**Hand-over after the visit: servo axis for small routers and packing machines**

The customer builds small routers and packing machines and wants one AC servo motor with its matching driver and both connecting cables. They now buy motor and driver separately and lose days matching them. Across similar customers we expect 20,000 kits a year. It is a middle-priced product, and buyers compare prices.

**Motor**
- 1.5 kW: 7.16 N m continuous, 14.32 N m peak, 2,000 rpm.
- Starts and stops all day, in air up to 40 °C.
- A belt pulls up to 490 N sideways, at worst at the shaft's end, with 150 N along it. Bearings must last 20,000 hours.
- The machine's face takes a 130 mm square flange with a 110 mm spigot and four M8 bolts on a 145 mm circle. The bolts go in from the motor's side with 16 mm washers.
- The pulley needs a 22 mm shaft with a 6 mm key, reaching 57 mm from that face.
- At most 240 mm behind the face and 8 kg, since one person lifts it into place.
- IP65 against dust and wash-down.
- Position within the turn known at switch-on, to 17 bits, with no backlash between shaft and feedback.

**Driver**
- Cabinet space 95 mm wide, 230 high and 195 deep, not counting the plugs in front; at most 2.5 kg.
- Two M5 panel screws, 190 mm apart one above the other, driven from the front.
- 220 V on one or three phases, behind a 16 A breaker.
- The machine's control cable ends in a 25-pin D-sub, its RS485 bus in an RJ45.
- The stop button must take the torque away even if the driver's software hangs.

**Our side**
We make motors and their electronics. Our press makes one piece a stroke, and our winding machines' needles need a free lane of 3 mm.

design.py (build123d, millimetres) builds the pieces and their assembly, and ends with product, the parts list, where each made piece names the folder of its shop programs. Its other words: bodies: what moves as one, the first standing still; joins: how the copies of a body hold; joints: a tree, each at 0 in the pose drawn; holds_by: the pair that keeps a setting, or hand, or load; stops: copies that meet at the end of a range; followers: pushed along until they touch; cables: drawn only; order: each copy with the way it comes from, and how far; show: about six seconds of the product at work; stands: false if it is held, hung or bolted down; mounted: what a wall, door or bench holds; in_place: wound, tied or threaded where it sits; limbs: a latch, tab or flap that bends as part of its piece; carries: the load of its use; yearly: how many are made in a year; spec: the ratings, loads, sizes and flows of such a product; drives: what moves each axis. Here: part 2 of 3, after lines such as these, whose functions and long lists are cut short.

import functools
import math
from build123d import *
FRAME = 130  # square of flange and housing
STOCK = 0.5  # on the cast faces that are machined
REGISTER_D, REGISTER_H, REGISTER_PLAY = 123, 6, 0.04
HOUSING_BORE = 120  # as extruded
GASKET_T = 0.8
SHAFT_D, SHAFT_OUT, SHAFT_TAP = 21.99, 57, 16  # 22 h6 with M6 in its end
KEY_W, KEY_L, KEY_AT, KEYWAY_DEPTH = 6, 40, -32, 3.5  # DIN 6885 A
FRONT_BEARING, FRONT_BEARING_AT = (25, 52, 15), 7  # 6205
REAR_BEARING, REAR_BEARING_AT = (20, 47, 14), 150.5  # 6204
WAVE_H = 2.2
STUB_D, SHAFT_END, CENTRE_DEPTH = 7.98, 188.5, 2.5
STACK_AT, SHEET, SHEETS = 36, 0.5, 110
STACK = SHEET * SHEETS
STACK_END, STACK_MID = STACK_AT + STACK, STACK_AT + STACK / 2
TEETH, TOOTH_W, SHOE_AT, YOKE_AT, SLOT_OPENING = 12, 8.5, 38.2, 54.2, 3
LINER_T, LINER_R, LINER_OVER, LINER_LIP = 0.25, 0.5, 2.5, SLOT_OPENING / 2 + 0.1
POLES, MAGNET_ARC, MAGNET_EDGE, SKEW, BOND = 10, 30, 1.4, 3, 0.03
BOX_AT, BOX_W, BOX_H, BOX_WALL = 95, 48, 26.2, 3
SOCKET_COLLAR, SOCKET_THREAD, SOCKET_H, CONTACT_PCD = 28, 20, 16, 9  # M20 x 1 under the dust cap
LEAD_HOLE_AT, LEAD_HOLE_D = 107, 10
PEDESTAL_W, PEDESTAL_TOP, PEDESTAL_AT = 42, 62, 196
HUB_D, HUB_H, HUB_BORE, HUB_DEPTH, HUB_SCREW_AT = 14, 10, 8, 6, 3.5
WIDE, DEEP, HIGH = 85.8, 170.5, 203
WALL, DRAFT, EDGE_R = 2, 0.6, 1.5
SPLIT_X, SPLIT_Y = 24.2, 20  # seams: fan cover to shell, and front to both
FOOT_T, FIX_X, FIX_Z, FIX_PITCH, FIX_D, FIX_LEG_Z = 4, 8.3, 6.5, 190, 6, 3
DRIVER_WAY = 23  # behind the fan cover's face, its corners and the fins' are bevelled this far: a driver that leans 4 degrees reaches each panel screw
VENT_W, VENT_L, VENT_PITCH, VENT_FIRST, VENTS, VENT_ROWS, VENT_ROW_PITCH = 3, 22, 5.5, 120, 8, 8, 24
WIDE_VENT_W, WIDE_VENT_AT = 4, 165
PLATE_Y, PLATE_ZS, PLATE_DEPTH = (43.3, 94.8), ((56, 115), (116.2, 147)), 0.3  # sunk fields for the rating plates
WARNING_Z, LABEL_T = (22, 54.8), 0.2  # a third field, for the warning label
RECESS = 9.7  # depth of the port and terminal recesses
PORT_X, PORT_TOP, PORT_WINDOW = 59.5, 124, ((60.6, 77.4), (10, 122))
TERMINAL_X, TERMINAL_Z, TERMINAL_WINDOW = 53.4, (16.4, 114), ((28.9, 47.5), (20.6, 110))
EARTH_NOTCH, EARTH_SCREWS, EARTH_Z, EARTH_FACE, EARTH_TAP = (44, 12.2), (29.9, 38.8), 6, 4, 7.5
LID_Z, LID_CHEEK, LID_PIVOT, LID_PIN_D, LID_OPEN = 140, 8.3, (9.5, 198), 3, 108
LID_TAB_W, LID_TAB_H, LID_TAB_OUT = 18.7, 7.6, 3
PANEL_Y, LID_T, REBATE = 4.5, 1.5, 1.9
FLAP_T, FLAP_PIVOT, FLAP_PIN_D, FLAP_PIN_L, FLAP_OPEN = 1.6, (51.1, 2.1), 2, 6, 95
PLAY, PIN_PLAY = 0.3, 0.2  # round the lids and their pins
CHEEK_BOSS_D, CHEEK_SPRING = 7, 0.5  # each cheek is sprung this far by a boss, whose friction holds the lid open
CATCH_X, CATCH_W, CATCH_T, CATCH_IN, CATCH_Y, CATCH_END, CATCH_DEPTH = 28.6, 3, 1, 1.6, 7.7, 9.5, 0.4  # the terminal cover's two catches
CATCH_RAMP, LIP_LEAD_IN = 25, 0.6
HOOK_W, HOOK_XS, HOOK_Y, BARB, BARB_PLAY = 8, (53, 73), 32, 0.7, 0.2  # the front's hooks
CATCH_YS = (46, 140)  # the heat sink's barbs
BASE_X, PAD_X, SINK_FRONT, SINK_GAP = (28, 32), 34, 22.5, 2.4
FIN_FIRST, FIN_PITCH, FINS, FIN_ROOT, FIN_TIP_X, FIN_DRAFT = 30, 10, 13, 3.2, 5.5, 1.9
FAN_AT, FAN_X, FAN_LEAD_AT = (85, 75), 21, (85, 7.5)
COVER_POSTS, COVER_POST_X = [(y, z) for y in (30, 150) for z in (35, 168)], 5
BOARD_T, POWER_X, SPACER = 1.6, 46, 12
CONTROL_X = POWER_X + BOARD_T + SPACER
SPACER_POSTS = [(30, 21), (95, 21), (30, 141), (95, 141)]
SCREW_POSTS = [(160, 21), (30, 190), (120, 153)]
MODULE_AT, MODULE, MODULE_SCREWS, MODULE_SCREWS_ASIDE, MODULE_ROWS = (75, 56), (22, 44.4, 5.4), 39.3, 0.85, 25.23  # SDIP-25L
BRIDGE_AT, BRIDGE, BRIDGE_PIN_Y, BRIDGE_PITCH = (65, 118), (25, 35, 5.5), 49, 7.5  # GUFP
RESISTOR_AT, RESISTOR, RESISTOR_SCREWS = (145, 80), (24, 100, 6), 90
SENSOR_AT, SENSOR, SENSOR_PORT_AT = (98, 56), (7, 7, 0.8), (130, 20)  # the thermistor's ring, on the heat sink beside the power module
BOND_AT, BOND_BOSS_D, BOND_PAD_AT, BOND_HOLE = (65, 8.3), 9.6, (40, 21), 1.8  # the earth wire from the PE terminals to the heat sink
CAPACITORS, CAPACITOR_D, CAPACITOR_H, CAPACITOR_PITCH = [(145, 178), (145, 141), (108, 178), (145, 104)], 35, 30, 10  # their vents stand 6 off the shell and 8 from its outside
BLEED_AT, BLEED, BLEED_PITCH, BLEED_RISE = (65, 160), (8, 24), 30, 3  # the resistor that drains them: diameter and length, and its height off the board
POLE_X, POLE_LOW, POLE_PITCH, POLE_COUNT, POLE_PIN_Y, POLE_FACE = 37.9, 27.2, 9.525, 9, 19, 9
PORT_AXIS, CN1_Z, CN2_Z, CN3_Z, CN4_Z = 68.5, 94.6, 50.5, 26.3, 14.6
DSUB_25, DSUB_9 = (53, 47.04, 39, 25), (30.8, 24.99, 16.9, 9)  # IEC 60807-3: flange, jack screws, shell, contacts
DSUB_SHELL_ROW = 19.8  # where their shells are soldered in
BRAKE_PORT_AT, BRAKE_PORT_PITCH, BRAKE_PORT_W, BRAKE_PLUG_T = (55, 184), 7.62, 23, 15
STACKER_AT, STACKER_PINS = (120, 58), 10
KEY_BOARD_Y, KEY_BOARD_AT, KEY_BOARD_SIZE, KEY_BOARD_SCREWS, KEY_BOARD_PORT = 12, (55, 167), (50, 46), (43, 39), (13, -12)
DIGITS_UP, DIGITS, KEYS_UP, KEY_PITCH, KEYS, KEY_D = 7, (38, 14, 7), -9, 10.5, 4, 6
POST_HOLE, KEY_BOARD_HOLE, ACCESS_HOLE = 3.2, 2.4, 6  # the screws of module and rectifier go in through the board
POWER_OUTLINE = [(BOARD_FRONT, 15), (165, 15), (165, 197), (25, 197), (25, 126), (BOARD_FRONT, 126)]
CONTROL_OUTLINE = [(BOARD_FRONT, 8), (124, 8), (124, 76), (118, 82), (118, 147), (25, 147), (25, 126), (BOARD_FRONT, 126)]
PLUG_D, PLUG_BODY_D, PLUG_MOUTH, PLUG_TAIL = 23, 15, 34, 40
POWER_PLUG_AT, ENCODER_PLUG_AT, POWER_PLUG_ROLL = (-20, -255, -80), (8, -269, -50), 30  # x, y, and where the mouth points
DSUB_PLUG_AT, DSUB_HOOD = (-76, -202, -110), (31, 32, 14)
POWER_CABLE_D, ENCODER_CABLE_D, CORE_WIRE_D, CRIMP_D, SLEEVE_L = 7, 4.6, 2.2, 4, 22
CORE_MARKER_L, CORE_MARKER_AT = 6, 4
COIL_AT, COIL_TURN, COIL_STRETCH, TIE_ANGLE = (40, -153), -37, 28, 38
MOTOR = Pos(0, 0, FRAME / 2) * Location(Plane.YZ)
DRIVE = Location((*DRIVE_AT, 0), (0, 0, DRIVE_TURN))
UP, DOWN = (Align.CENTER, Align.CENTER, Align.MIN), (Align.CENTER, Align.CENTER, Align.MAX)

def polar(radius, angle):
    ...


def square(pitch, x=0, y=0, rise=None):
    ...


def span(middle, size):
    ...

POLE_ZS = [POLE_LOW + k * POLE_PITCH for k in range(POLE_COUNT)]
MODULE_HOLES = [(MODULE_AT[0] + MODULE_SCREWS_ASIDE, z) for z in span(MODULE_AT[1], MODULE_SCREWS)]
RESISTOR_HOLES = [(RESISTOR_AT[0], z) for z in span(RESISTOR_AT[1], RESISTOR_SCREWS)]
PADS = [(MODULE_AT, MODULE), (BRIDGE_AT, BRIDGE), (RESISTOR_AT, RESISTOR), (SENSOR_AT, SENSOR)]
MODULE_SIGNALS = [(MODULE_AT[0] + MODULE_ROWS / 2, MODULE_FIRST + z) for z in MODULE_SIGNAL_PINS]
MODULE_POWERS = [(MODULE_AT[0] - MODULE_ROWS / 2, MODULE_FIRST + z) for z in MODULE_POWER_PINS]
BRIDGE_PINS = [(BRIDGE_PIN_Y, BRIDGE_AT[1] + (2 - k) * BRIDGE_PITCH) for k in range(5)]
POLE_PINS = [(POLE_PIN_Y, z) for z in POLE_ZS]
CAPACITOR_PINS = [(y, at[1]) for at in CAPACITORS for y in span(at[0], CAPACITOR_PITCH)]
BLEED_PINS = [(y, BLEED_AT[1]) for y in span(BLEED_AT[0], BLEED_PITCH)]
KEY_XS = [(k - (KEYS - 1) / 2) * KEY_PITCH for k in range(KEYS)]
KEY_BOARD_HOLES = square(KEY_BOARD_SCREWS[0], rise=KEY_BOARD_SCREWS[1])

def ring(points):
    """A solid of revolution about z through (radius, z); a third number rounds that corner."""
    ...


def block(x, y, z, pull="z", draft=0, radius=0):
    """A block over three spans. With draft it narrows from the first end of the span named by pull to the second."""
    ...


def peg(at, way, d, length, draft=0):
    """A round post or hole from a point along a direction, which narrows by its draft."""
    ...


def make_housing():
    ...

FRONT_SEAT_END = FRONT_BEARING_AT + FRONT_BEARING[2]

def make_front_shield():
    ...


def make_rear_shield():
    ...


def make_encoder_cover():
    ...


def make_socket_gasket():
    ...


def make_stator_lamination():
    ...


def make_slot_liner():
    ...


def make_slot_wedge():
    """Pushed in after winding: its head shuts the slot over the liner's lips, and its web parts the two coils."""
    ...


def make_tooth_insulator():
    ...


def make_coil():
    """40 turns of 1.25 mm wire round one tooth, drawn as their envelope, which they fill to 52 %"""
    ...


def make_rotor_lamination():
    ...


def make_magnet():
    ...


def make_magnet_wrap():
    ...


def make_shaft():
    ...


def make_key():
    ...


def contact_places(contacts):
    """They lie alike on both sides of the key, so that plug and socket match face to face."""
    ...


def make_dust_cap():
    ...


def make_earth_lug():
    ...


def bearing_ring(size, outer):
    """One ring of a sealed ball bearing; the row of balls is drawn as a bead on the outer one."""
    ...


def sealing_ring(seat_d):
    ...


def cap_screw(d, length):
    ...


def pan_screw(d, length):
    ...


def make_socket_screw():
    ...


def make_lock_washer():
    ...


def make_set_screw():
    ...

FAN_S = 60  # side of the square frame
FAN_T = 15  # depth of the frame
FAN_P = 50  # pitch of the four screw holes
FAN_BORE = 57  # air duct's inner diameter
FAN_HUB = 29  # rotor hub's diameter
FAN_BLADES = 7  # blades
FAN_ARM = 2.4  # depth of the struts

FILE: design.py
def make_fan_rotor():
    low, high = FAN_ARM + 0.4, FAN_T - 0.5
    tall, tip = high - low - 0.8, FAN_BORE / 2 - 0.012 * FAN_S - 0.1
    with BuildPart() as blade:
        for r, lean in ((FAN_HUB / 2 - 0.6, 48), (tip + 2, 28)):
            c, s = math.cos(math.radians(lean)), math.sin(math.radians(lean))
            half = tall / s / 2 * 0.94
            with BuildSketch(Plane((r, 0, (low + high) / 2), (0, c, s), (1, 0, 0))):
                with BuildLine():
                    ThreePointArc((-half, 0), (0, half * 0.14 + 0.5 + FAN_S / 150), (half, 0))
                    ThreePointArc((half, 0), (0, half * 0.14), (-half, 0))
                make_face()
        loft()
        with Locations((0, 0, (low + high) / 2)):
            Cylinder(tip, high - low, mode=Mode.INTERSECT)
    with BuildPart() as rotor:
        with Locations((0, 0, (low + high) / 2)):
            Cylinder(FAN_HUB / 2, high - low)
        fillet(rotor.edges().group_by(Axis.Z)[-1], FAN_HUB * 0.04)
        for k in range(FAN_BLADES):
            add(blade.part.rotate(Axis.Z, 360 / FAN_BLADES * k))
    return rotor.part


SHAFT_SEAL_D = 25  # shaft diameter
SHAFT_SEAL_OD = 40  # outer diameter, of the housing's bore
SHAFT_SEAL_W = 7  # width


def make_shaft_seal():
    r, h, w = SHAFT_SEAL_D / 2, (SHAFT_SEAL_OD - SHAFT_SEAL_D) / 2, SHAFT_SEAL_W  # h is the room between shaft and housing
    ring = [(0.93, 0), (1, 0.1), (1, 0.9), (0.93, 1), (0.76, 1), (0.72, 0.95), (0.72, 0.28)]
    # the lip touches the shaft at 0.72 of the width: steep (45 deg) on the oil side, shallow (25 deg) on the air side
    lip = [(0.3, 0.28), (0.25, 0.42), (0.3, 0.56), (0.3, 0.76), (0.36, 0.8), (0.36, 0.88), (0.3, 0.95), (0.23, 0.95), (0, 0.72), (0.205, 0.28), (0.22, 0)]
    with BuildPart() as seal:
        with BuildSketch(Plane.XZ):
            with BuildLine():
                Polyline(*[(r + a * h, b * w) for a, b in ring], *[(r + a * w, b * w) for a, b in lip], close=True)
            make_face()
            with Locations((r + 0.34 * w, 0.66 * w)):
                Circle(0.07 * w)  # the garter spring, in its groove, a little to the air side of the edge
        revolve(axis=Axis.Z)
    return seal.part


BORE_CLIP_T = 2  # ring thickness
BORE_CLIP_LUG = 6.7  # height of the lugs, across the ring
BORE_CLIP_B = 4.7  # ring's width opposite the gap
BORE_CLIP_HOLE = 2.5  # plier holes
BORE_CLIP_GROOVE = 55  # groove diameter
BORE_CLIP_GAP = 7.6  # gap between the lugs, fitted


def make_bore_circlip():
    outer = BORE_CLIP_GROOVE / 2  # it presses on the groove's floor
    reach, across = outer - BORE_CLIP_LUG + BORE_CLIP_HOLE, BORE_CLIP_GAP / 2 + BORE_CLIP_HOLE  # a plier hole from the middle of the ring, and of the gap
    turn = math.asin(across / reach)
    with BuildPart() as ring:
        with BuildSketch() as flat:
            Circle(outer + BORE_CLIP_B)
            with Locations((0, -0.2 * BORE_CLIP_B)):
                Circle(outer - 0.8 * BORE_CLIP_B, mode=Mode.SUBTRACT)  # off centre: the ring thins towards its lugs
            with Locations(Location((0, 0, 0), (0, 0, math.degrees(turn)))):
                with Locations((-BORE_CLIP_GAP / 4, -outer)):
                    Rectangle(2 * BORE_CLIP_HOLE + BORE_CLIP_GAP / 2, 2 * BORE_CLIP_LUG)
            mirror(about=Plane.YZ)
            Circle(outer, mode=Mode.INTERSECT)
            Rectangle(BORE_CLIP_GAP, 2 * outer, align=(Align.CENTER, Align.MAX), mode=Mode.SUBTRACT)
            fillet(flat.vertices(), 0.2 * BORE_CLIP_B)
            with Locations(*[(side * across, -reach * math.cos(turn)) for side in (-1, 1)]):
                Circle(BORE_CLIP_HOLE / 2, mode=Mode.SUBTRACT)  # for the pliers
        extrude(amount=BORE_CLIP_T)
    return ring.part


SHAFT_CLIP_T = 1.2  # ring thickness
SHAFT_CLIP_LUG = 4.4  # height of the lugs, across the ring
SHAFT_CLIP_B = 3  # ring's width opposite the gap
SHAFT_CLIP_HOLE = 2  # plier holes
SHAFT_CLIP_WIDE = 4  # width of a lug, along the ring
SHAFT_CLIP_FLOOR = 23.9  # groove diameter
SHAFT_CLIP_GAP = 4.2  # gap between the lugs, fitted


def make_shaft_circlip():
    inner = SHAFT_CLIP_FLOOR / 2  # it sits on the groove's floor
    across = SHAFT_CLIP_GAP / 2 + SHAFT_CLIP_WIDE / 2  # from the middle to a plier hole
    with BuildPart() as ring:
        with BuildSketch() as flat:
            with Locations((0, 0.2 * SHAFT_CLIP_B)):
                Circle(inner + 0.8 * SHAFT_CLIP_B)  # off centre: the ring thins towards its lugs
            with Locations((-across, -0.6 * inner), (across, -0.6 * inner)):
                Rectangle(SHAFT_CLIP_WIDE, inner + SHAFT_CLIP_LUG, align=(Align.CENTER, Align.MAX))
            Circle(inner + SHAFT_CLIP_LUG, mode=Mode.INTERSECT)
            Circle(inner, mode=Mode.SUBTRACT)
            Rectangle(SHAFT_CLIP_GAP, inner + 2 * SHAFT_CLIP_LUG, align=(Align.CENTER, Align.MAX), mode=Mode.SUBTRACT)
            fillet(flat.vertices(), 0.15 * SHAFT_CLIP_B)
            down = math.sqrt((inner + SHAFT_CLIP_LUG - SHAFT_CLIP_HOLE) ** 2 - across**2)
            with Locations((-across, -down), (across, -down)):
                Circle(SHAFT_CLIP_HOLE / 2, mode=Mode.SUBTRACT)  # for the pliers
        extrude(amount=SHAFT_CLIP_T)
    return ring.part


WAVE_WASHER_OD = 46.6  # outer diameter
WAVE_WASHER_ID = 39.2  # inner diameter
WAVE_WASHER_T = 0.6  # sheet thickness


def wave_edge(radius):
    turns = [math.radians(10 * i) for i in range(36)]
    wave = (WAVE_H - WAVE_WASHER_T) / 2
    return Edge.make_spline([(radius * math.cos(a), radius * math.sin(a), wave + wave * math.cos(3 * a)) for a in turns], periodic=True)


def make_wave_washer():
    with BuildPart() as washer:
        sheet = Face.make_surface_from_curves(wave_edge(WAVE_WASHER_ID / 2), wave_edge(WAVE_WASHER_OD / 2))  # the waved underside
        extrude(sheet, amount=WAVE_WASHER_T, dir=(0, 0, 1))
    return washer.part


GROMMET_HOLE = 6  # hole in the panel
GROMMET_T = 1.5  # panel thickness
GROMMET_OD = 9  # flange diameter
GROMMET_F = 1.5  # flange thickness, each side


def grommet(hole, panel, bore, outside):
    with BuildPart() as body:
        with Locations((0, 0, GROMMET_F / 2), (0, 0, -panel - GROMMET_F / 2)):
            Cylinder(outside / 2, GROMMET_F)
        fillet(body.edges(), 0.4 * GROMMET_F)
        Cylinder(hole / 2, panel, align=DOWN)  # the groove that the panel sits in
        Hole(bore / 2)
        fillet(body.edges().filter_by(GeomType.CIRCLE).filter_by(lambda e: abs(e.radius - bore / 2) < 0.01), 0.2 * GROMMET_F)
    return body.part


def make_grommet():
    return grommet(GROMMET_HOLE, GROMMET_T, 4, GROMMET_OD)


def make_lead_grommet():
    return grommet(LEAD_HOLE_D, (FRAME - HOUSING_BORE) / 2, 7, 13)


SPACER_M = 3  # both threads, major diameter
SPACER_PITCH = 0.5  # thread pitch
SPACER_STUD = 6  # stud length
SPACER_AF = 5.5  # width across flats
SPACER_DEPTH = 6  # female thread depth


def make_spacer():
    up, down = (Align.CENTER, Align.CENTER, Align.MIN), (Align.CENTER, Align.CENTER, Align.MAX)
    with BuildPart() as standoff:
        Cylinder(0.59 * SPACER_AF, SPACER, align=up)
        chamfer(standoff.edges().filter_by(GeomType.CIRCLE), 0.08 * SPACER_AF)  # turned ends, which cut the hexagon's corners
        with BuildSketch():
            RegularPolygon(SPACER_AF / 2, 6, major_radius=False, rotation=30)
        extrude(amount=SPACER, mode=Mode.INTERSECT)
        with Locations((0, 0, SPACER)):
            Cylinder(SPACER_M / 2, SPACER_DEPTH, align=down, mode=Mode.SUBTRACT)  # female thread, at its major diameter
        Cylinder(SPACER_M / 2 - 0.65 * SPACER_PITCH, 1.5 * SPACER_PITCH, align=down)  # undercut
        with Locations((0, 0, -1.5 * SPACER_PITCH)):
            Cylinder(SPACER_M / 2, SPACER_STUD - 1.5 * SPACER_PITCH, align=down)  # stud
        chamfer(standoff.edges().group_by(Axis.Z)[0], 0.6 * SPACER_PITCH)
    return standoff.part


# ================================================================ Drive: heat sink and case
FAN_POSTS = square(FAN_P, *FAN_AT)
SHELL_LEAN = math.tan(math.radians(DRAFT))
FOOT_FACE = DEEP - FOOT_T
FAN_COVER_END = FOOT_FACE - 0.5


def shell_inside(x):
    """How far the inside of the shell's bottom wall stands above the floor at x; the top wall mirrors it."""
    return WALL + (x - SPLIT_X) * SHELL_LEAN


def both_ends(z):
    return [z, tuple(HIGH - v for v in z)]


def corner_bevels(reach, start, end):
    """The room that is taken off the drive's two left edges, from y = start to end."""
    with BuildPart() as bevels:
        with BuildSketch(Plane.XZ.offset(-start)):
            with Locations((0, 0), (0, HIGH)):
                RegularPolygon(reach, 4)
        extrude(amount=start - end)
    return bevels.solids()


@functools.cache
def heat_sink_casting():
    root, face = BASE_X
    with BuildPart() as casting:
        add(block(BASE_X, (SINK_FRONT, DEEP), (SINK_GAP, HIGH - SINK_GAP), "x", 3))
        for x in (0, face):
            add(block((root, x), (FOOT_FACE - 0.2, DEEP), (0, HIGH), "x", 0.9))
        for k in range(FINS):
            y = FIN_FIRST + k * FIN_PITCH
            under_fan = abs(y - FAN_AT[0]) < FAN_S / 2 + 2
            low, high = span(FAN_AT[1], FAN_S + 3)
            start = 16 if abs(y - FAN_LEAD_AT[0]) < FIN_PITCH else 5
            for z in [(start, low), (high, HIGH - 5)] if under_fan else [(5, HIGH - 5)]:
                add(block((root, FIN_TIP_X), span(y, FIN_ROOT), z, "x", FIN_DRAFT))
            if under_fan:
                add(block((root, FAN_X + 0.5), span(y, FIN_ROOT), (low - 2, high + 2), "x", FIN_DRAFT))
        add(corner_bevels(DRIVER_WAY + 2 * WALL, SINK_FRONT + 4, FOOT_FACE - 2), mode=Mode.SUBTRACT)
        add([peg((root, y, z), (-1, 0, 0), 9, root - FAN_X, 3) for y, z in FAN_POSTS])
        add([peg((root, y, z), (-1, 0, 0), 7.8, root - COVER_POST_X, 1.5) for y, z in COVER_POSTS])
        add([peg((face, y, z), (1, 0, 0), 7.4, POWER_X + STOCK - face, 2) for y, z in SPACER_POSTS + SCREW_POSTS])
        add([block((face, PAD_X + STOCK), span(y, w + 2), span(z, h + 2), "x", 8, 2) for (y, z), (w, h, _) in PADS])
        add(peg((face, *BOND_AT), (1, 0, 0), BOND_BOSS_D, PAD_X + STOCK - face, 8))
        for x in (SPLIT_X + 0.8, EARTH_NOTCH[0] - 0.6):  # the earth tab, and the bridge that carries it
            add(block((root, x), (EARTH_FACE - STOCK, EARTH_FACE + 6), (1, 11.5), "x", 1.5))
            add(block((root, x), (EARTH_FACE + 5, SINK_FRONT + 3), (8.5, 11.5), "x", 1.5))
        for y in CATCH_YS:  # barbs for the shell
            for edge, way in ((SINK_GAP, -1), (HIGH - SINK_GAP, 1)):
                with BuildSketch(Plane.XZ.offset(-y)):
                    tip = edge + way * (SINK_GAP - shell_inside(root) + BARB)
                    Polygon(*[(root, edge - way), (face, edge - way), (face, edge - way * 0.3), (root + 0.6, tip - way * 0.05), (root, tip)][::way], align=None)
                extrude(amount=HOOK_W / 2, both=True)
        (y, z), web = FAN_LEAD_AT, root + GROMMET_T  # an open slot: the fan comes out with its plug and grommet on
        add([block((face, web), span(y, GROMMET_OD + 3), (-5, z + GROMMET_OD / 2 + 1.5), "x", 8, 4), peg((web, y, z), (-1, 0, 0), GROMMET_HOLE + 0.2, GROMMET_T, 4),
             block((web, root), span(y, GROMMET_HOLE - 1), (-5, z), "x", 4)], mode=Mode.SUBTRACT)
    return casting.part


SINK_TAPS = [*[(at, POWER_X, -1, 3, 8) for at in SPACER_POSTS + SCREW_POSTS], *[(at, PAD_X, -1, 3, 7.2) for at in [*MODULE_HOLES, BRIDGE_AT, *RESISTOR_HOLES, SENSOR_AT]], (BOND_AT, PAD_X, -1, 4, 7.5),
             *[(at, COVER_POST_X, 1, 3, 8) for at in COVER_POSTS], *[(at, FAN_X, 1, 4, 6.5) for at in FAN_POSTS]]  # place, face, way, thread, depth


def make_heat_sink():
    with BuildPart() as sink:
        add(heat_sink_casting())
        add(block((POWER_X, POWER_X + 2), (0, DEEP), (0, HIGH)), mode=Mode.SUBTRACT)
        add([block((PAD_X, PAD_X + 2), span(y, w + 3), span(z, h + 3)) for (y, z), (w, h, _) in PADS], mode=Mode.SUBTRACT)
        add(peg((PAD_X, *BOND_AT), (1, 0, 0), BOND_BOSS_D, 2), mode=Mode.SUBTRACT)
        add(block((0, WIDE), (0, EARTH_FACE), (0, 20)), mode=Mode.SUBTRACT)
        add([peg((x, y, z), (way, 0, 0), d, depth) for (y, z), x, way, d, depth in SINK_TAPS], mode=Mode.SUBTRACT)
        add([peg((x, EARTH_FACE, EARTH_Z), (0, 1, 0), 4, EARTH_TAP) for x in EARTH_SCREWS], mode=Mode.SUBTRACT)
        with BuildSketch(Plane.XZ.offset(-DEEP)):  # two M5 panel screws: a hole above, and below an open slot with a short outer leg
            with Locations((FIX_X, FIX_Z), (FIX_X, FIX_Z + FIX_PITCH)):
                Circle(FIX_D / 2)
            with Locations((FIX_X, FIX_Z)):
                Rectangle(FIX_D, 2 * FIX_Z, align=(Align.CENTER, Align.MAX))
            with Locations((FIX_X, FIX_LEG_Z)):
                Rectangle(2 * FIX_X, 2 * FIX_Z, align=(Align.MAX, Align.MAX))
        extrude(amount=FOOT_T + 1, mode=Mode.SUBTRACT)
    return sink.part


def tray(inset, open_x, closed_x, y):
    """The outside (or, inset by the wall, the inside) of a moulding that is drawn along x."""
    end = closed_x + math.copysign(inset, open_x - closed_x)
    with BuildPart() as form:
        add(block((open_x, end), (y[0] + inset, y[1] - inset), (inset, HIGH - inset), "x", DRAFT, 2.5 - inset * 0.6))
        fillet(form.edges().group_by(Axis.X)[-1 if closed_x > open_x else 0], EDGE_R if not inset else 0.5)
    return form.part


def shell_room():
    return tray(WALL, SPLIT_X, WIDE, (-SPLIT_Y, DEEP))


def foot_room():
    return block((SPLIT_X, BASE_X[1] + 0.2), (FOOT_FACE - 0.6, DEEP + 9), (-9, HIGH + 9), "x", 1)


def end_slots(x, ys, length):
    """Air slots through the top and bottom walls, lying along x."""
    with BuildPart() as slots:
        with BuildSketch(Plane.XY.offset(-1), Plane.XY.offset(HIGH - WALL - 1)):
            with Locations(*[(x, y) for y in ys]):
                SlotOverall(length, VENT_W)
        extrude(amount=WALL + 2)
    return slots.part


def make_shell():
    rows = [HIGH / 2 + (k - (VENT_ROWS - 1) / 2) * VENT_ROW_PITCH for k in range(VENT_ROWS)]
    with BuildPart() as shell:
        add(tray(0, SPLIT_X, WIDE, (0, DEEP)))
        add(shell_room(), mode=Mode.SUBTRACT)
        add(block((0, WIDE), (-1, SPLIT_Y), (-1, HIGH + 1)), mode=Mode.SUBTRACT)
        add(foot_room(), mode=Mode.SUBTRACT)
        for y in CATCH_YS:  # ribs that stand on the heat sink
            for z in both_ends((1, 5.5)):
                add(block((WIDE - WALL + 0.2, BASE_X[1]), span(y - HOOK_W, 2), z, "x", 0.5))
        with BuildSketch(Plane.YZ.offset(WIDE)):
            with Locations(*[(VENT_FIRST + k * VENT_PITCH, z) for k in range(VENTS) for z in rows]):
                SlotOverall(VENT_L, VENT_W, rotation=90)
            with Locations(*[(WIDE_VENT_AT, z) for z in rows]):
                SlotOverall(VENT_L, WIDE_VENT_W, rotation=90)
        extrude(amount=-WALL, mode=Mode.SUBTRACT)
        add([block((WIDE, WIDE - PLATE_DEPTH), PLATE_Y, z, "x", 0, 2) for z in (*PLATE_ZS, WARNING_Z)], mode=Mode.SUBTRACT)
        add([end_slots(x, [VENT_FIRST + k * VENT_PITCH for k in range(-6, VENTS) if k != 2], VENT_L - 2) for x in (48, 71)], mode=Mode.SUBTRACT)
        for z in both_ends((-1, WALL + 1)):  # windows for the barbs
            add([block((BASE_X[0] - BARB_PLAY, BASE_X[1] + 0.5), span(y, HOOK_W + 0.5), z) for y in CATCH_YS], mode=Mode.SUBTRACT)
            add([block(span(x, HOOK_W + 0.4), (HOOK_Y - BARB_PLAY, HOOK_Y + 3.5), z) for x in HOOK_XS], mode=Mode.SUBTRACT)
        plug_x = POWER_X + BOARD_T
        add(block((plug_x - 0.6, plug_x + BRAKE_PLUG_T + 0.6), span(BRAKE_PORT_AT[0], BRAKE_PORT_W + 1.2), (HIGH - WALL - 1, HIGH + 1), radius=0.6), mode=Mode.SUBTRACT)
    return shell.part


def fan_cover_room():
    return tray(WALL, SPLIT_X, 0, (SPLIT_Y, DEEP + 2 * SPLIT_Y)) - corner_bevels(DRIVER_WAY + WALL * math.sqrt(2), 0, 2 * DEEP)


def cover_counterbores():
    return [peg((0, y, z), (1, 0, 0), 7, COVER_POST_X - WALL, 3) for y, z in COVER_POSTS]


def make_fan_cover():
    """The left side of the case."""
    with BuildPart() as cover:
        add(tray(0, SPLIT_X, 0, (SPLIT_Y, DEEP + 10)))
        add(fan_cover_room(), mode=Mode.SUBTRACT)
        add(block((-1, WIDE), (FAN_COVER_END, DEEP + 20), (-1, HIGH + 1)), mode=Mode.SUBTRACT)
        behind_face = block((0, SPLIT_X), (SPLIT_Y + WALL + 0.3, 2 * DEEP), (-HIGH, 2 * HIGH), "x", DRAFT)
        add([bevel & behind_face for bevel in corner_bevels(DRIVER_WAY, 0, DEEP)], mode=Mode.SUBTRACT)
        for y, z in COVER_POSTS:
            add(peg((WALL - 0.2, y, z), (1, 0, 0), 10.6, COVER_POST_X - WALL + 0.2, 3))
            add(peg((0, y, z), (1, 0, 0), 3.4, COVER_POST_X), mode=Mode.SUBTRACT)
        add(cover_counterbores(), mode=Mode.SUBTRACT)
        with BuildSketch(Plane((0, *FAN_AT), (0, 1, 0), (1, 0, 0))):
            for r in (28.5, 23, 17.5, 12):
                Circle(r)
                Circle(r - 3.5, mode=Mode.SUBTRACT)
            for angle in (45, 135):
                Rectangle(FAN_S, 3, rotation=angle, mode=Mode.SUBTRACT)
        extrude(amount=WALL, mode=Mode.SUBTRACT)
        with BuildSketch(Plane.YZ):
            with Locations(*[(FIN_FIRST + (k + 0.5) * FIN_PITCH / 2, z) for k in range(2 * FINS - 2) for z in span(HIGH / 2, HIGH - DRIVER_WAY - WALL)]):
                SlotOverall(DRIVER_WAY - 3 * WALL, VENT_W, rotation=90)
        extrude(amount=SPLIT_X, mode=Mode.SUBTRACT)
    return cover.part


KNUCKLE_Z, KNUCKLE_R = 187, HIGH - LID_PIVOT[1] - 0.1
KNUCKLE_DEPTH = LID_PIVOT[0] + KNUCKLE_R + 0.8


def front_form(inset):
    """The front's outside, or its inside when inset by the wall."""
    i = inset
    pockets = [((PORT_X - i, 99), (-9, PORT_TOP + i), RECESS), ((9, TERMINAL_X + i), (TERMINAL_Z[0] - i, TERMINAL_Z[1] + i), RECESS),
               ((9, EARTH_NOTCH[0] + i), (-9, EARTH_NOTCH[1] + i), SPLIT_Y), ((9, 99), (LID_Z - i, HIGH + 9), PANEL_Y)]
    for x in ((9, SPLIT_X + REBATE + i), (WIDE - REBATE - i, 99)):  # for the lid's cheeks and knuckles
        pockets += [(x, (LID_Z - i, HIGH + 9), LID_CHEEK), (x, (KNUCKLE_Z - i, HIGH + 9), KNUCKLE_DEPTH)]
    if inset:
        pockets.append(((9, EARTH_NOTCH[0] + i), (0, TERMINAL_Z[0] + 2), RECESS))
    with BuildPart() as form:
        add(block((SPLIT_X + i, WIDE - i), (SPLIT_Y, i), (i, HIGH - i), "y", DRAFT, 0 if inset else EDGE_R))
        for x, z, depth in pockets:
            add(block(x, (0, depth + i), z, "y", DRAFT), mode=Mode.SUBTRACT)
    return form.part


def front_hook(x, end):
    """A hook at the bottom or the top, on a rib that runs forward to the skin."""
    way, face, tip = -1 if end else 1, shell_inside(x + HOOK_W / 2) + 0.1, shell_inside(x) - BARB
    skin = WALL - 0.2 + (PANEL_Y if end else RECESS * (x > PORT_X))
    outline = [(skin, WALL - 0.3), (SPLIT_Y, WALL - 0.3), (SPLIT_Y, face), (HOOK_Y, face), (HOOK_Y, tip), (HOOK_Y + 0.6, tip + 0.05), (HOOK_Y + 3, face + 0.4), (HOOK_Y + 3, face + 1.3), (skin, face + 1.7)]
    with BuildPart() as hook:
        with BuildSketch(Plane.YZ.offset(x)):
            Polygon(*[(y, end + way * z) for y, z in outline][::way], align=None)
        extrude(amount=HOOK_W, both=True)
        add(block(span(x, HOOK_W + 0.4), (0, HOOK_Y + 4), (-9, HIGH + 9), "y", DRAFT), mode=Mode.INTERSECT)
    return hook.part


def flap_slots():
    """The slots for the terminal cover's pins, cored from behind."""
    (px, py), (low, high) = FLAP_PIVOT, TERMINAL_Z
    mouth = FLAP_PIN_D + PIN_PLAY + 2 * (RECESS + WALL - py) * SHELL_LEAN
    return [block(span(px, mouth), (RECESS + WALL, py - (FLAP_PIN_D + PIN_PLAY) / 2), z, "y", DRAFT) for z in ((low - WALL - FLAP_PIN_L - 1, low + 0.2), (high - 0.2, high + WALL + FLAP_PIN_L + 1))]


def catch_slots():
    """The notches that the terminal cover's catches drop into, cored from behind."""
    low, high = TERMINAL_Z
    return [block(span(CATCH_X, CATCH_W + 1), (RECESS + WALL, CATCH_Y - 1.1), z, "y", DRAFT) for z in ((low - 1.1, low + 0.3), (high - 0.3, high + 1.1))]


def make_front():
    (bx, bz), (px, py) = KEY_BOARD_AT, FLAP_PIVOT
    back = PANEL_Y + WALL
    with BuildPart() as front:
        add(front_form(0))
        add(front_form(WALL), mode=Mode.SUBTRACT)
        add([block(x, (RECESS, RECESS + WALL), z, "y", 0, 1) for x, z in (PORT_WINDOW, TERMINAL_WINDOW)], mode=Mode.SUBTRACT)
        for z in ((TERMINAL_Z[0] - 0.5, TERMINAL_Z[0] + 3), (TERMINAL_Z[1] - 3, TERMINAL_Z[1] + 0.5)):  # ledges behind the terminal cover's knuckles
            add(block((px - 1, TERMINAL_X + 0.5), (RECESS + 0.5, 2 * py + 0.1), z, "y", DRAFT))
        add([*flap_slots(), *catch_slots()], mode=Mode.SUBTRACT)
        flare = LIP_LEAD_IN * math.tan(math.radians(CATCH_RAMP))
        add(block(span(CATCH_X, CATCH_W + 3), (0, 2 * LIP_LEAD_IN), (TERMINAL_Z[0] - flare, TERMINAL_Z[1] + flare), "y", CATCH_RAMP), mode=Mode.SUBTRACT)  # where the catches meet the lips
        for x, way in ((SPLIT_X + REBATE, -1), (WIDE - REBATE, 1)):  # the lid's pins, on their bosses
            add([peg((x - way * 0.5, *LID_PIVOT), (way, 0, 0), d, 0.5 + rise) for d, rise in ((CHEEK_BOSS_D, PLAY + CHEEK_SPRING - 0.05), (LID_PIN_D - PIN_PLAY, REBATE - 0.15))])
        add([front_hook(x, end) for x in HOOK_XS for end in (0, HIGH)])
        for x, z in KEY_BOARD_HOLES:  # behind the lid: bosses, two ribs on the keypad, the display's window and the keys' holes
            add(peg((bx + x, back - 0.2, bz + z), (0, 1, 0), 4.8, KEY_BOARD_Y - back + 0.2, 1))
            add(peg((bx + x, KEY_BOARD_Y, bz + z), (0, -1, 0), 1.7, 5.8), mode=Mode.SUBTRACT)
        add([block(span(bx, KEYS * KEY_PITCH), (back - 0.2, KEY_BOARD_Y - 0.9), span(bz + KEYS_UP + z, 1.3), "y", 1) for z in (-6, 6)])
        add(block(span(bx, DIGITS[0] + 0.8), (PANEL_Y, back), span(bz + DIGITS_UP, DIGITS[1] + 0.8), "y", 0, 0.5), mode=Mode.SUBTRACT)
        add([peg((bx + x, PANEL_Y, bz + KEYS_UP), (0, 1, 0), KEY_D + 0.6, WALL) for x in KEY_XS], mode=Mode.SUBTRACT)
    return front.part


def lid_room():
    return block((SPLIT_X + REBATE - PLAY, WIDE - REBATE + PLAY), (KNUCKLE_DEPTH, LID_T), (LID_Z - 9, HIGH + 9), "y", DRAFT)


def lid_tab(inset):
    """The finger tab, or the hollow behind it."""
    low = LID_Z + PLAY
    with BuildPart() as tab:
        for y, rise, lean in ((inset, LID_TAB_H, 0), (inset - LID_TAB_OUT, LID_TAB_H / 2, 0.5)):
            with BuildSketch(Plane.XZ.offset(-y)):
                with Locations(((SPLIT_X + WIDE) / 2, low + 0.3 + inset * 0.7 + lean / 2)):
                    Rectangle(LID_TAB_W - 2 * (inset + lean), rise - inset * 1.2, align=(Align.CENTER, Align.MIN))
        loft()
    return tab.part

def make_display_lid():
    """Drawn free: its thin cheeks are sprung apart over the front's pins, and press on their bosses."""
    (py, pz), low, top = LID_PIVOT, LID_Z + PLAY, HIGH - 0.1
    with BuildPart() as lid:
        with BuildSketch(Plane.YZ) as cheek:
            with BuildLine():
                Polyline((py, top), (LID_T, top), (0, top - 0.05), (0, low + 0.05), (LID_T, low), (LID_CHEEK - 3, low))
                RadiusArc((LID_CHEEK - 3, low), (LID_CHEEK, low + 3), -3)
                Polyline((LID_CHEEK, low + 3), (LID_CHEEK, KNUCKLE_Z + 2), (py + polar(KNUCKLE_R, -45)[0], pz + polar(KNUCKLE_R, -45)[1]))
                CenterArc(LID_PIVOT, KNUCKLE_R, -45, 135)
            make_face()
        extrude(amount=WIDE, dir=(1, 0, 0))
        add(block((SPLIT_X + 0.1, WIDE - 0.1), (KNUCKLE_DEPTH, 0), (0, HIGH + 9), "y", DRAFT), mode=Mode.INTERSECT)
        add(lid_tab(0))
        add([lid_room(), lid_tab(LID_T)], mode=Mode.SUBTRACT)
        add(peg((0, *LID_PIVOT), (1, 0, 0), LID_PIN_D, WIDE), mode=Mode.SUBTRACT)  # right through the knuckles
    return lid.part


def flap_hollow():
    """What is taken out of the hinge's bead between the two knuckles."""
    (px, py), z = FLAP_PIVOT, (TERMINAL_Z[0] + PLAY + 5, TERMINAL_Z[1] - PLAY - 5)
    return [block((px - 2 * py, px + 0.6), (KNUCKLE_DEPTH, FLAP_T), z, "y", 1), block((px, px + 2 * py), (py, KNUCKLE_DEPTH), z)]


FLAP_PINS = [((*FLAP_PIVOT, z - way * WALL), (0, 0, way)) for z, way in zip(TERMINAL_Z, (1, -1))]


def flap_pin_seats():
    return [peg(at, way, FLAP_PIN_D - 0.01, FLAP_PIN_L) for at, way in FLAP_PINS]


def make_hinge_pin():
    with BuildPart() as pin:
        Cylinder(FLAP_PIN_D / 2, FLAP_PIN_L, align=UP)
        chamfer(pin.edges().filter_by(GeomType.CIRCLE), 0.2)  # the knurl on the half in the cover isn't drawn
    return pin.part


def make_terminal_cover():
    (px, py), low, high = FLAP_PIVOT, TERMINAL_Z[0] + PLAY, TERMINAL_Z[1] - PLAY
    with BuildPart() as cover:
        add(block((SPLIT_X + PLAY, px), (FLAP_T, 0), (low, high), "y", 1))
        add(peg((px, py, low), (0, 0, 1), 2 * py, high - low))
        add(flap_hollow(), mode=Mode.SUBTRACT)
        add(flap_pin_seats(), mode=Mode.SUBTRACT)
        add([block((SPLIT_X + 1.2, SPLIT_X + 4.2), (FLAP_T - 0.2, RECESS), span(z, 1.4), "y", 1) for z in span((low + high) / 2, (POLE_COUNT - 2) * POLE_PITCH)])  # its feet, between the wires
        for wall, way in zip(TERMINAL_Z, (1, -1)):  # two springy tongues, each with a nose that is ramped both ways
            root, nose, crest, end = wall + way * CATCH_IN, wall - way * CATCH_DEPTH, CATCH_Y - 0.2, CATCH_END - 0.05
            tip = nose + way * (end - crest) * math.tan(math.radians(CATCH_RAMP))
            add(block(span(CATCH_X, CATCH_W), (FLAP_T - 0.2, CATCH_END), span(root, CATCH_T + 0.15), "y", 0.6))
            with BuildSketch(Plane.YZ.offset(CATCH_X)):
                Polygon(*[(CATCH_Y - 2.6, root), (CATCH_Y - 0.4, nose), (crest, nose), (end, tip), (end, root)][::way], align=None)
            extrude(amount=CATCH_W / 2 - 0.2, both=True)
    return cover.part


def key_hollows():
    """The room over each switch, under a web of 0.5; a nub stands 0.25 off the switch."""
    return [block(span(x, 7.8), span(0, 7.8), (0, 2.5), "z", 5, 0.8) - peg((x, 0, 2.5), (0, 0, -1), 2.6, 0.7, 5) for x in KEY_XS]


def make_keypad():
    with BuildPart() as keypad:
        add(block(span(0, KEYS * KEY_PITCH + 2), span(0, 14), (0, 1), radius=1.5))
        with Locations(*[(x, 0) for x in KEY_XS]):
            add(block(span(0, 9.4), span(0, 9.4), (1, 3), "z", 8, 1.5))
            add(peg((0, 0, 3), (0, 0, 1), KEY_D, KEY_BOARD_Y - PANEL_Y - 1.5, 1))
        add(key_hollows(), mode=Mode.SUBTRACT)
    return keypad.part


FILM_T, FILM_HOLE, FILM_HOLES = 0.25, 8, SPACER_POSTS + SCREW_POSTS
FILM_OUTLINE = ((SINK_FRONT + 0.3, DEEP - 3.3), (13.8, HIGH - 5.8))
FILM_WINDOWS = [(span(y, w + 3), span(z, h + 3)) for (y, z), (w, h, _) in PADS]


def make_insulating_film():
    with BuildPart() as film:
        add(block(*FILM_OUTLINE, (0, FILM_T)))
        add([block(y, z, (0, FILM_T)) for y, z in FILM_WINDOWS], mode=Mode.SUBTRACT)
        with Locations(*FILM_HOLES):
            Hole(FILM_HOLE / 2)
    return film.part


def make_warning_label():
    """It lies in its sunk field on the shell's right side."""
    floor, (front, back), (low, high) = WIDE - PLATE_DEPTH, PLATE_Y, WARNING_Z
    return block((floor, floor + LABEL_T), (front + PLAY, back - PLAY), (low + PLAY, high - PLAY), "x", 0, 1.7)


# ================================================================ Drive: boards (x along the drive's depth, y up) and what is soldered to them
def bare_board(outline, holes):
    with BuildPart() as board:
        with BuildSketch():
            Polygon(*outline, align=None)
            for places, d in holes:
                with Locations(*places):
                    Circle(d / 2, mode=Mode.SUBTRACT)
        extrude(amount=BOARD_T)
    return board.part


def make_power_board():
    return bare_board(POWER_OUTLINE, [(SPACER_POSTS + SCREW_POSTS, POST_HOLE), (MODULE_SIGNALS, 1.1), (MODULE_POWERS, 1.5), (BRIDGE_PINS, 1.4), (POLE_PINS + CAPACITOR_PINS, 2),
                                      ([BOND_PAD_AT], BOND_HOLE), (BLEED_PINS, 1.3), ([*MODULE_HOLES, BRIDGE_AT], ACCESS_HOLE)])


def make_control_board():
    port_pegs = [(x, z) for x, middle, pitch in ((DSUB_SHELL_ROW, CN1_Z, DSUB_25[1]), (DSUB_SHELL_ROW, CN2_Z, DSUB_9[1]), (16.85, CN3_Z, 11.43)) for z in span(middle, pitch)]
    return bare_board(CONTROL_OUTLINE, [(SPACER_POSTS + port_pegs, POST_HOLE)])


def make_key_board():
    return bare_board(square(KEY_BOARD_SIZE[0], rise=KEY_BOARD_SIZE[1]), [(KEY_BOARD_HOLES, KEY_BOARD_HOLE)])


def leaded_package(at, size, holes, pins):
    """A power package that lies on the heat sink, with its leads bent up through the board."""
    top, tip = PAD_X + size[2], POWER_X + BOARD_T + 1
    with BuildPart() as package:
        add(block((PAD_X, top), span(at[0], size[0]), span(at[1], size[1]), "x", 3, 1))
        for (y, z), width in pins:
            add(block((top - 2, top - 1.4), (at[0], y), span(z, width)))
            add(block((top - 2, tip), span(y, 0.6), span(z, width)))
        add([peg((PAD_X, y, z), (1, 0, 0), 3.3, size[2]) for y, z in holes], mode=Mode.SUBTRACT)
    return package.part


def make_power_module():
    return leaded_package(MODULE_AT, MODULE, MODULE_HOLES, [(p, 0.7) for p in MODULE_SIGNALS] + [(p, 1.2) for p in MODULE_POWERS])


def make_rectifier():
    return leaded_package(BRIDGE_AT, BRIDGE, [BRIDGE_AT], [(p, 1) for p in BRIDGE_PINS])


RESISTOR_EAR_T = 1.5


def make_braking_resistor():
    (y, z), (w, h, t) = RESISTOR_AT, RESISTOR
    with BuildPart() as resistor:
        add(block((PAD_X, PAD_X + RESISTOR_EAR_T), span(y, w), span(z, h), "x", 0, 2))
        add(block((PAD_X, PAD_X + t), span(y, w), span(z, RESISTOR_SCREWS - 10), "z", 0, 1))
        add([peg((PAD_X, *at), (1, 0, 0), 3.4, t) for at in RESISTOR_HOLES], mode=Mode.SUBTRACT)
    return resistor.part


SENSOR_L, SENSOR_D = 15, 4


def make_heat_sensor():
    """A thermistor potted in the barrel of a ring lug."""
    with BuildPart() as sensor:
        Cylinder(SENSOR[0] / 2, SENSOR[2], align=UP)
        add(block(span(0, 3), (-7, 0), (0, SENSOR[2])))
        add(peg((0, -6, SENSOR_D / 2), (0, -1, 0), SENSOR_D, SENSOR_L - 6))
        Hole(3.2 / 2)
    return sensor.part


def make_bus_capacitor():
    r = CAPACITOR_D / 2
    with BuildPart() as capacitor:
        add(ring([(0, 0), (r, 0, 1), (r, 3), (r - 0.8, 4), (r, 5), (r, CAPACITOR_H, 1.5), (0, CAPACITOR_H)]))
        add([peg((x, 0, 0), (0, 0, -1), 1.6, 4) for x in span(0, CAPACITOR_PITCH)])
    return capacitor.part


def make_bleed_resistor():
    """It stands off the board on bent leads, since it is warm whenever the drive is on."""
    d, length = BLEED
    axis = BLEED_RISE + d / 2
    with BuildPart() as resistor:
        add(peg((-length / 2, 0, axis), (1, 0, 0), d, length))
        add(block(span(0, BLEED_PITCH + 0.8), span(0, 0.8), span(axis, 0.8)))
        add([block(span(x, 0.8), span(0, 0.8), (-BOARD_T - 1.5, axis)) for x in span(0, BLEED_PITCH)])
    return resistor.part


POLE_CLAMP_T = 1


def make_terminal_strip():
    x = (2 * POLE_X - POWER_X, POWER_X)
    with BuildPart() as strip:
        add(block(x, (POLE_FACE, POLE_PIN_Y + 2), (POLE_ZS[0] - POLE_PITCH / 2 - 0.7, POLE_ZS[-1] + POLE_PITCH / 2 + 0.7)))
        add([block(x, (FLAP_T + 1, POLE_FACE), span(POLE_LOW + (k - 0.5) * POLE_PITCH, 1.2)) for k in range(POLE_COUNT + 1)])  # barriers
        for z in POLE_ZS:
            add(block(span(POLE_X, 9.5), (POLE_FACE - POLE_CLAMP_T, POLE_FACE), span(z, 7)))
            add(peg((POWER_X, POLE_PIN_Y, z), (1, 0, 0), 1.7, BOARD_T + 1.5))
            add(peg((POLE_X, POLE_FACE - POLE_CLAMP_T, z), (0, 1, 0), 4, 9), mode=Mode.SUBTRACT)
    return strip.part


def d_outline(length, width):
    """The D of a D-sub: its length along y, its narrow side toward +x."""
    with BuildSketch() as d:
        Trapezoid(length, width, 80, rotation=-90)
        fillet(d.vertices(), 0.28 * width)
    return d.sketch


def dsub_face(size, pins):
    """Flange, shell and contacts of a D-sub, facing +z from z = 0."""
    flange, screws, shell, count = size
    contacts = [((-1.42, 1.42)[k % 2], (k - (count - 1) / 2) * 1.385) for k in range(count)]
    with BuildPart() as face:
        add(block(span(0, 12.5), span(0, flange), (-1, 0), radius=1))
        extrude(d_outline(shell + 1.4 * pins, 7.9 + 1.3 * pins), 6)
        if pins:
            extrude(d_outline(shell + 0.6, 8.4), 6, mode=Mode.SUBTRACT)
        add([peg((x, y, 0), (0, 0, 1), 1, 5 if pins else 6) for x, y in contacts], mode=Mode.ADD if pins else Mode.SUBTRACT)
    return face.part


def board_dsub(size, pins):
    """A right-angle D-sub with its two hexagon jack posts; the board lies at -x."""
    board = CONTROL_X + BOARD_T - PORT_AXIS
    with BuildPart() as port:
        add(dsub_face(size, pins))
        add(block((board, 6), span(0, size[0]), (-12.5, -1)))
        with BuildSketch():
            with Locations(*[(0, y) for y in span(0, size[1])]):
                RegularPolygon(4.75 / 2, 6, major_radius=False)
                Circle(1.2, mode=Mode.SUBTRACT)
        extrude(amount=5)
    return port.part


def make_control_port():
    return board_dsub(DSUB_25, True)


def make_encoder_port():
    return board_dsub(DSUB_9, False)


def make_bus_port():
    board = CONTROL_X + BOARD_T - PORT_AXIS
    with BuildPart() as port:  # RJ45: IEC 60603-7 opening, 11.9 x 6.9 with its latch way
        add(block((board, board + 13.6), span(0, 15.2), (-16, 0.5)))
        add([block((board + 2, board + x), span(0, w), (-12, 0.5)) for x, w in ((8.9, 11.9), (10.4, 6.3), (12.6, 4.1))], mode=Mode.SUBTRACT)
    return port.part


def make_setup_port():
    board = CONTROL_X + BOARD_T - PORT_AXIS
    with BuildPart() as port:  # IEEE 1394 six-pin, upright
        for grow, mode in ((0.7, Mode.ADD), (0, Mode.SUBTRACT)):
            with BuildSketch(Plane.XY.offset(1.5)) as mouth:
                with Locations((board + 7, 0)):
                    Rectangle(12.6 + 2 * grow, 6 + 2 * grow)
                chamfer(mouth.vertices().group_by(Axis.X)[-1], 1.7 + 0.6 * grow)
            extrude(amount=-16 if grow else -9, mode=mode)
        add(block((board + 2.5, board + 10.5), span(0, 1.8), (-8, 0.5)))
    return port.part


def make_brake_header():
    with BuildPart() as header:
        add(block(span(0, BRAKE_PORT_W + 1.6), (-2, 10), (0, 8.6)))
        add(block(span(0, BRAKE_PORT_W - 0.8), (2, 10), (1, 7.6)), mode=Mode.SUBTRACT)
    return header.part


def make_brake_plug():
    poles = [k * BRAKE_PORT_PITCH for k in (-1, 0, 1)]
    with BuildPart() as plug:
        add(block(span(0, BRAKE_PORT_W - 0.8), (2, 10), (1, 7.6)))
        with BuildSketch(Plane.YZ):
            Polygon((10, 0), (25, 0), (25, 9), (23, BRAKE_PLUG_T), (10, BRAKE_PLUG_T), align=None)
        extrude(amount=BRAKE_PORT_W / 2, both=True)
        add([block(span(x, 3.4), (19, 25), (2.5, 6.5)) for x in poles], mode=Mode.SUBTRACT)
        add([peg((x, 14, BRAKE_PLUG_T), (0, 0, -1), 4, 3) for x in poles], mode=Mode.SUBTRACT)
    return plug.part


STACKER_HOLES = [(x, ((STACKER_PINS - 1) / 2 - k) * 2.54) for k in range(STACKER_PINS) for x in span(0, 2.54)]


def make_board_header():
    with BuildPart() as header:
        add(block(span(0, 5), span(0, STACKER_PINS * 2.54), (0, 2.5)))
        add([block(span(x, 0.64), span(y, 0.64), (2.5, 8.5)) for x, y in STACKER_HOLES])
    return header.part


def make_board_socket():
    with BuildPart() as socket:
        add(block(span(0, 5), span(0, STACKER_PINS * 2.54), (-8.5, 0)))
        add([block(span(x, 0.9), span(y, 0.9), (-8.5, -2)) for x, y in STACKER_HOLES], mode=Mode.SUBTRACT)
    return socket.part


def make_display():
    w, h, t = DIGITS
    with BuildPart() as display:
        add(block(span(0, w), span(0, h), (0, t)))
        with BuildSketch(Plane.XY.offset(t)):
            with GridLocations(w / 5, 0, 5, 1):
                with GridLocations(0, 4.2, 1, 3):
                    Rectangle(3, 0.7)
                with GridLocations(4.2, 4.2, 2, 2):
                    Rectangle(0.7, 3)
        extrude(amount=-0.2, mode=Mode.SUBTRACT)
    return display.part


# ================================================================ Cable ends
def angle_plug(cable_d):
    """A right-angle circular plug: the mouth toward +x, the cable toward +y."""
    r, body, bend = PLUG_D / 2, PLUG_BODY_D / 2, PLUG_BODY_D / 2 + 1
    with BuildPart() as plug:
        with BuildSketch(Plane.YZ.offset(bend)):
            Circle(body)
        revolve(axis=Axis((bend, bend, 0), (0, 0, -1)), revolution_arc=90)
        with Locations(Rot(0, 90, 0)):  # back nut, shell and coupling ring
            add(ring([(0, bend), (body, bend), (body, 11), (r - 1, 11, 0.6), (r - 1, 16, 0.6), (r - 2, 16), (r - 2, 20), (r - 0.3, 21), (r - 0.3, PLUG_MOUTH, 0.6), (SOCKET_THREAD / 2, PLUG_MOUTH),
                      (SOCKET_THREAD / 2, 24), (8.1, 24), (8.1, PLUG_MOUTH - 1), (0, PLUG_MOUTH - 1)]))
        with Locations(Rot(-90, 0, 0)):  # gland nut and cable entry
            add(ring([(0, bend), (body, bend), (body, 15), (body + 1.2, 16), (body + 1.2, PLUG_TAIL - 13), (6, PLUG_TAIL - 10), (6, PLUG_TAIL), (cable_d / 2, PLUG_TAIL), (cable_d / 2, PLUG_TAIL - 10), (0, PLUG_TAIL - 10)]))
        for x in span(0, PLUG_BODY_D - 0.4):  # the cable clamp's ears and its two screws
            add([block(span(x, 5), (PLUG_TAIL - 7, PLUG_TAIL - 1), span(0, 5), radius=1.5), peg((x + math.copysign(0.4, x), PLUG_TAIL - 4, 0), (0, 0, 1), 3.2, 4)])
        add([block((PLUG_MOUTH - 8, PLUG_MOUTH - 2), span(0, 1.2), (r - 1, r)).rotate(Axis.X, 30 * k) for k in range(12)])  # grip ribs
        add([block(span(0, 1.6), (17, PLUG_TAIL - 13), (body, body + 2.2)).rotate(Axis.Y, 60 * k + 30) for k in range(6)])  # and those of the gland nut
        add(block((24, PLUG_MOUTH), span(0, 2.2), (7, 9)), mode=Mode.SUBTRACT)  # keyway
    return plug.part


def plug_with_contacts(contacts, d, cable_d):
    with BuildPart() as plug:
        add(angle_plug(cable_d))
        add([peg((PLUG_MOUTH, *at), (-1, 0, 0), d, 11) for at in contact_places(contacts)], mode=Mode.SUBTRACT)
    return plug.part


def make_power_plug():
    return plug_with_contacts(4, 2.6, POWER_CABLE_D)


def make_encoder_plug():
    return plug_with_contacts(7, 1.6, ENCODER_CABLE_D)


def make_dsub_hood():
    """The cable enters at x = 0; the plug faces +x."""
    w, length, t = DSUB_HOOD
    with BuildPart() as hood:
        with BuildSketch() as plan:
            Polygon((0, -8), (8, -9.5), (length - 8, -11), (length - 6, -w / 2), (length, -w / 2), (length, w / 2), (length - 6, w / 2), (length - 8, 11), (8, 9.5), (0, 8), align=None)
            fillet(plan.vertices().filter_by_position(Axis.X, -1, length - 1), 1.5)
        extrude(amount=t / 2, both=True)
        add(peg((0, 0, 0), (1, 0, 0), ENCODER_CABLE_D, 10), mode=Mode.SUBTRACT)
        add([peg((10, y, t / 2), (0, 0, -1), 5.8, 2.4) for y in span(0, 12)], mode=Mode.SUBTRACT)
        add([peg((10, y, t / 2), (0, 0, -1), 3, 13.4) for y in span(0, 12)], mode=Mode.SUBTRACT)
    return hood.part


def make_dsub_plug():
    with BuildPart() as plug:
        add(dsub_face(DSUB_9, True))
        add([peg((0, y, 0), (0, 0, 1), 2.8, 4) for y in span(0, DSUB_9[1])])  # jack screws
    return plug.part


def make_crimp_end():
    """An insulated fork terminal; the wire enters at x = 0."""
    with BuildPart() as crimp:
        add(peg((0, 0, 0), (1, 0, 0), CRIMP_D, 9, 1.5))
        add(peg((0, 0, 0), (1, 0, 0), CORE_WIRE_D + 0.2, 8), mode=Mode.SUBTRACT)
        add(block((8.5, 12), span(0, 2.6), span(0, 0.8)))
        add(block((10.5, 17), span(0, 6.2), span(0, 0.8), radius=1.5))
        add(block((12.3, 21), span(0, 4.2), span(0, 0.8), radius=2), mode=Mode.SUBTRACT)
    return crimp.part


def make_marker_sleeve():
    with BuildPart() as sleeve:
        Cylinder(ENCODER_CABLE_D / 2 + 0.5, SLEEVE_L, align=UP)
        Hole(ENCODER_CABLE_D / 2)
    return sleeve.part


def make_core_marker():
    with BuildPart() as marker:
        Cylinder(CORE_WIRE_D / 2 + 0.5, CORE_MARKER_L, align=UP)
        Hole(CORE_WIRE_D / 2)
    return marker.part


# ================================================================ Places
def on_axis(z, turn=0):
    return MOTOR * Location((0, 0, z), (0, 0, turn))


def facing(frame, at, way):
    """A place in the motor's or the drive's frame whose z points along way."""
    return frame * Plane(at, z_dir=way).location


def on_top(y, z, turn=0):
    return MOTOR * Location((0, y, z), (-90, 0, 0)) * Rot(0, 0, turn)


def on_side(x, at=(0, 0)):
    """On a plane parallel to the drive's side: x along its depth, y up."""
    return DRIVE * Location(Plane.YZ.offset(x)) * Pos(*at)


def on_front(x, y, z):
    return DRIVE * Pos(x, y, z) * Location(Plane.XZ)


def on_floor(place, z):
    return Location((place[0], place[1], z), (0, 0, place[2]))


def spot(place, at):
    return [round(v, 3) for v in (place * Pos(*at)).position]


def aim(place, way):
    return [round(v, 5) for v in ((place * Pos(*way)).position - place.position).normalized()]


BOX_FOOT = FRAME / 2 + GASKET_T
SOCKETS = [on_top(BOX_FOOT + BOX_H + GASKET_T, BOX_AT), on_top(PEDESTAL_TOP + GASKET_T, PEDESTAL_AT)]
HUB = on_axis(SHAFT_END - HUB_DEPTH)
BOX = on_top(BOX_FOOT, BOX_AT)
EARTH_LUG, BOND_LUG = on_top(FRAME / 2, BOX_AT, 90), on_side(PAD_X, BOND_AT) * Rot(0, 0, 180)
TOOTH_ANGLES = [360 / TEETH * k for k in range(TEETH)]
POWER_TOP, CONTROL_TOP = POWER_X + BOARD_T, CONTROL_X + BOARD_T
KEY_BOARD = on_front(KEY_BOARD_AT[0], KEY_BOARD_Y + BOARD_T, KEY_BOARD_AT[1])
FAN = DRIVE * Plane((FAN_X, *FAN_AT), (0, -1, 0), (-1, 0, 0)).location
POWER_PLUG, ENCODER_PLUG = on_floor(POWER_PLUG_AT, PLUG_D / 2) * Rot(POWER_PLUG_ROLL, 0, 0), on_floor(ENCODER_PLUG_AT, PLUG_D / 2)
DSUB_PLUG = on_floor(DSUB_PLUG_AT, DSUB_HOOD[2] / 2)
COIL = Location((*COIL_AT, 0), (0, 0, COIL_TURN))
GLAND_AT = REGISTER_H / 2 - 0.2


if __name__ == "__main__":
    stator_sheet, rotor_sheet, liner, insulator, coil, magnet = make_stator_lamination(), make_rotor_lamination(), make_slot_liner(), make_tooth_insulator(), make_coil(), make_magnet()
    m3x6, m3x8, m3x10, m4x6, m4x20, tapping = (pan_screw(*size) for size in ((3, 6), (3, 8), (3, 10), (4, 6), (4, 20), (2.2, 6.5)))
    box_screw, m4x12, m5x16, m5x65 = (cap_screw(*size) for size in ((3, 10), (4, 12), (5, 16), (5, 65)))
    set_screw, socket_screw, lock_washer, earth_lug, wedge, core_marker = make_set_screw(), make_socket_screw(), make_lock_washer(), make_earth_lug(), make_slot_wedge(), make_core_marker()
    shield_ring, socket_gasket, dust_cap, spacer, capacitor, crimp = sealing_ring(REGISTER_D), make_socket_gasket(), make_dust_cap(), make_spacer(), make_bus_capacitor(), make_crimp_end()
    assembly = Compound(children=[
        MOTOR * make_housing(),  # Housing-1
        MOTOR * make_front_shield(),  # Front shield-1
        MOTOR * make_rear_shield(),  # Rear shield-1
        MOTOR * make_encoder_cover(),  # Encoder cover-1
        *[on_axis(STACK_AT + k * SHEET) * stator_sheet for k in range(SHEETS)],  # Stator lamination
        *[on_axis(STACK_AT - LINER_OVER, a + 180 / TEETH) * liner for a in TOOTH_ANGLES],  # Slot liner
        *[on_axis(z, a) * Rot(flip, 0, 0) * insulator for z, flip in ((STACK_AT, 180), (STACK_END, 0)) for a in TOOTH_ANGLES],  # Tooth insulator
        *[on_axis(STACK_MID, a) * coil for a in TOOTH_ANGLES],  # Stator coil
        *[on_axis(STACK_AT - LINER_OVER, a + 180 / TEETH) * wedge for a in TOOTH_ANGLES],  # Slot wedge
        MOTOR * make_shaft(),  # Shaft-1
        MOTOR * Plane((SHAFT_D / 2 - KEYWAY_DEPTH, 0, KEY_AT), (0, 0, 1), (1, 0, 0)).location * make_key(),  # Key-1
        *[on_axis(STACK_AT + k * SHEET) * rotor_sheet for k in range(SHEETS)],  # Rotor lamination
        *[on_axis(STACK_AT + 0.05 + row * STACK / 2, 360 / POLES * k + row * SKEW) * magnet for row in (0, 1) for k in range(POLES)],  # Rotor magnet
        on_axis(STACK_AT) * make_magnet_wrap(),  # Magnet wrap-1
        on_axis(FRONT_BEARING_AT) * bearing_ring(FRONT_BEARING, False),  # Front bearing inner ring-1
        on_axis(FRONT_BEARING_AT) * bearing_ring(FRONT_BEARING, True),  # Front bearing outer ring-1
        on_axis(REAR_BEARING_AT) * bearing_ring(REAR_BEARING, False),  # Rear bearing inner ring-1
        on_axis(REAR_BEARING_AT) * bearing_ring(REAR_BEARING, True),  # Rear bearing outer ring-1
        on_axis(FRONT_SEAT_END) * make_bore_circlip(),  # Bore circlip-1
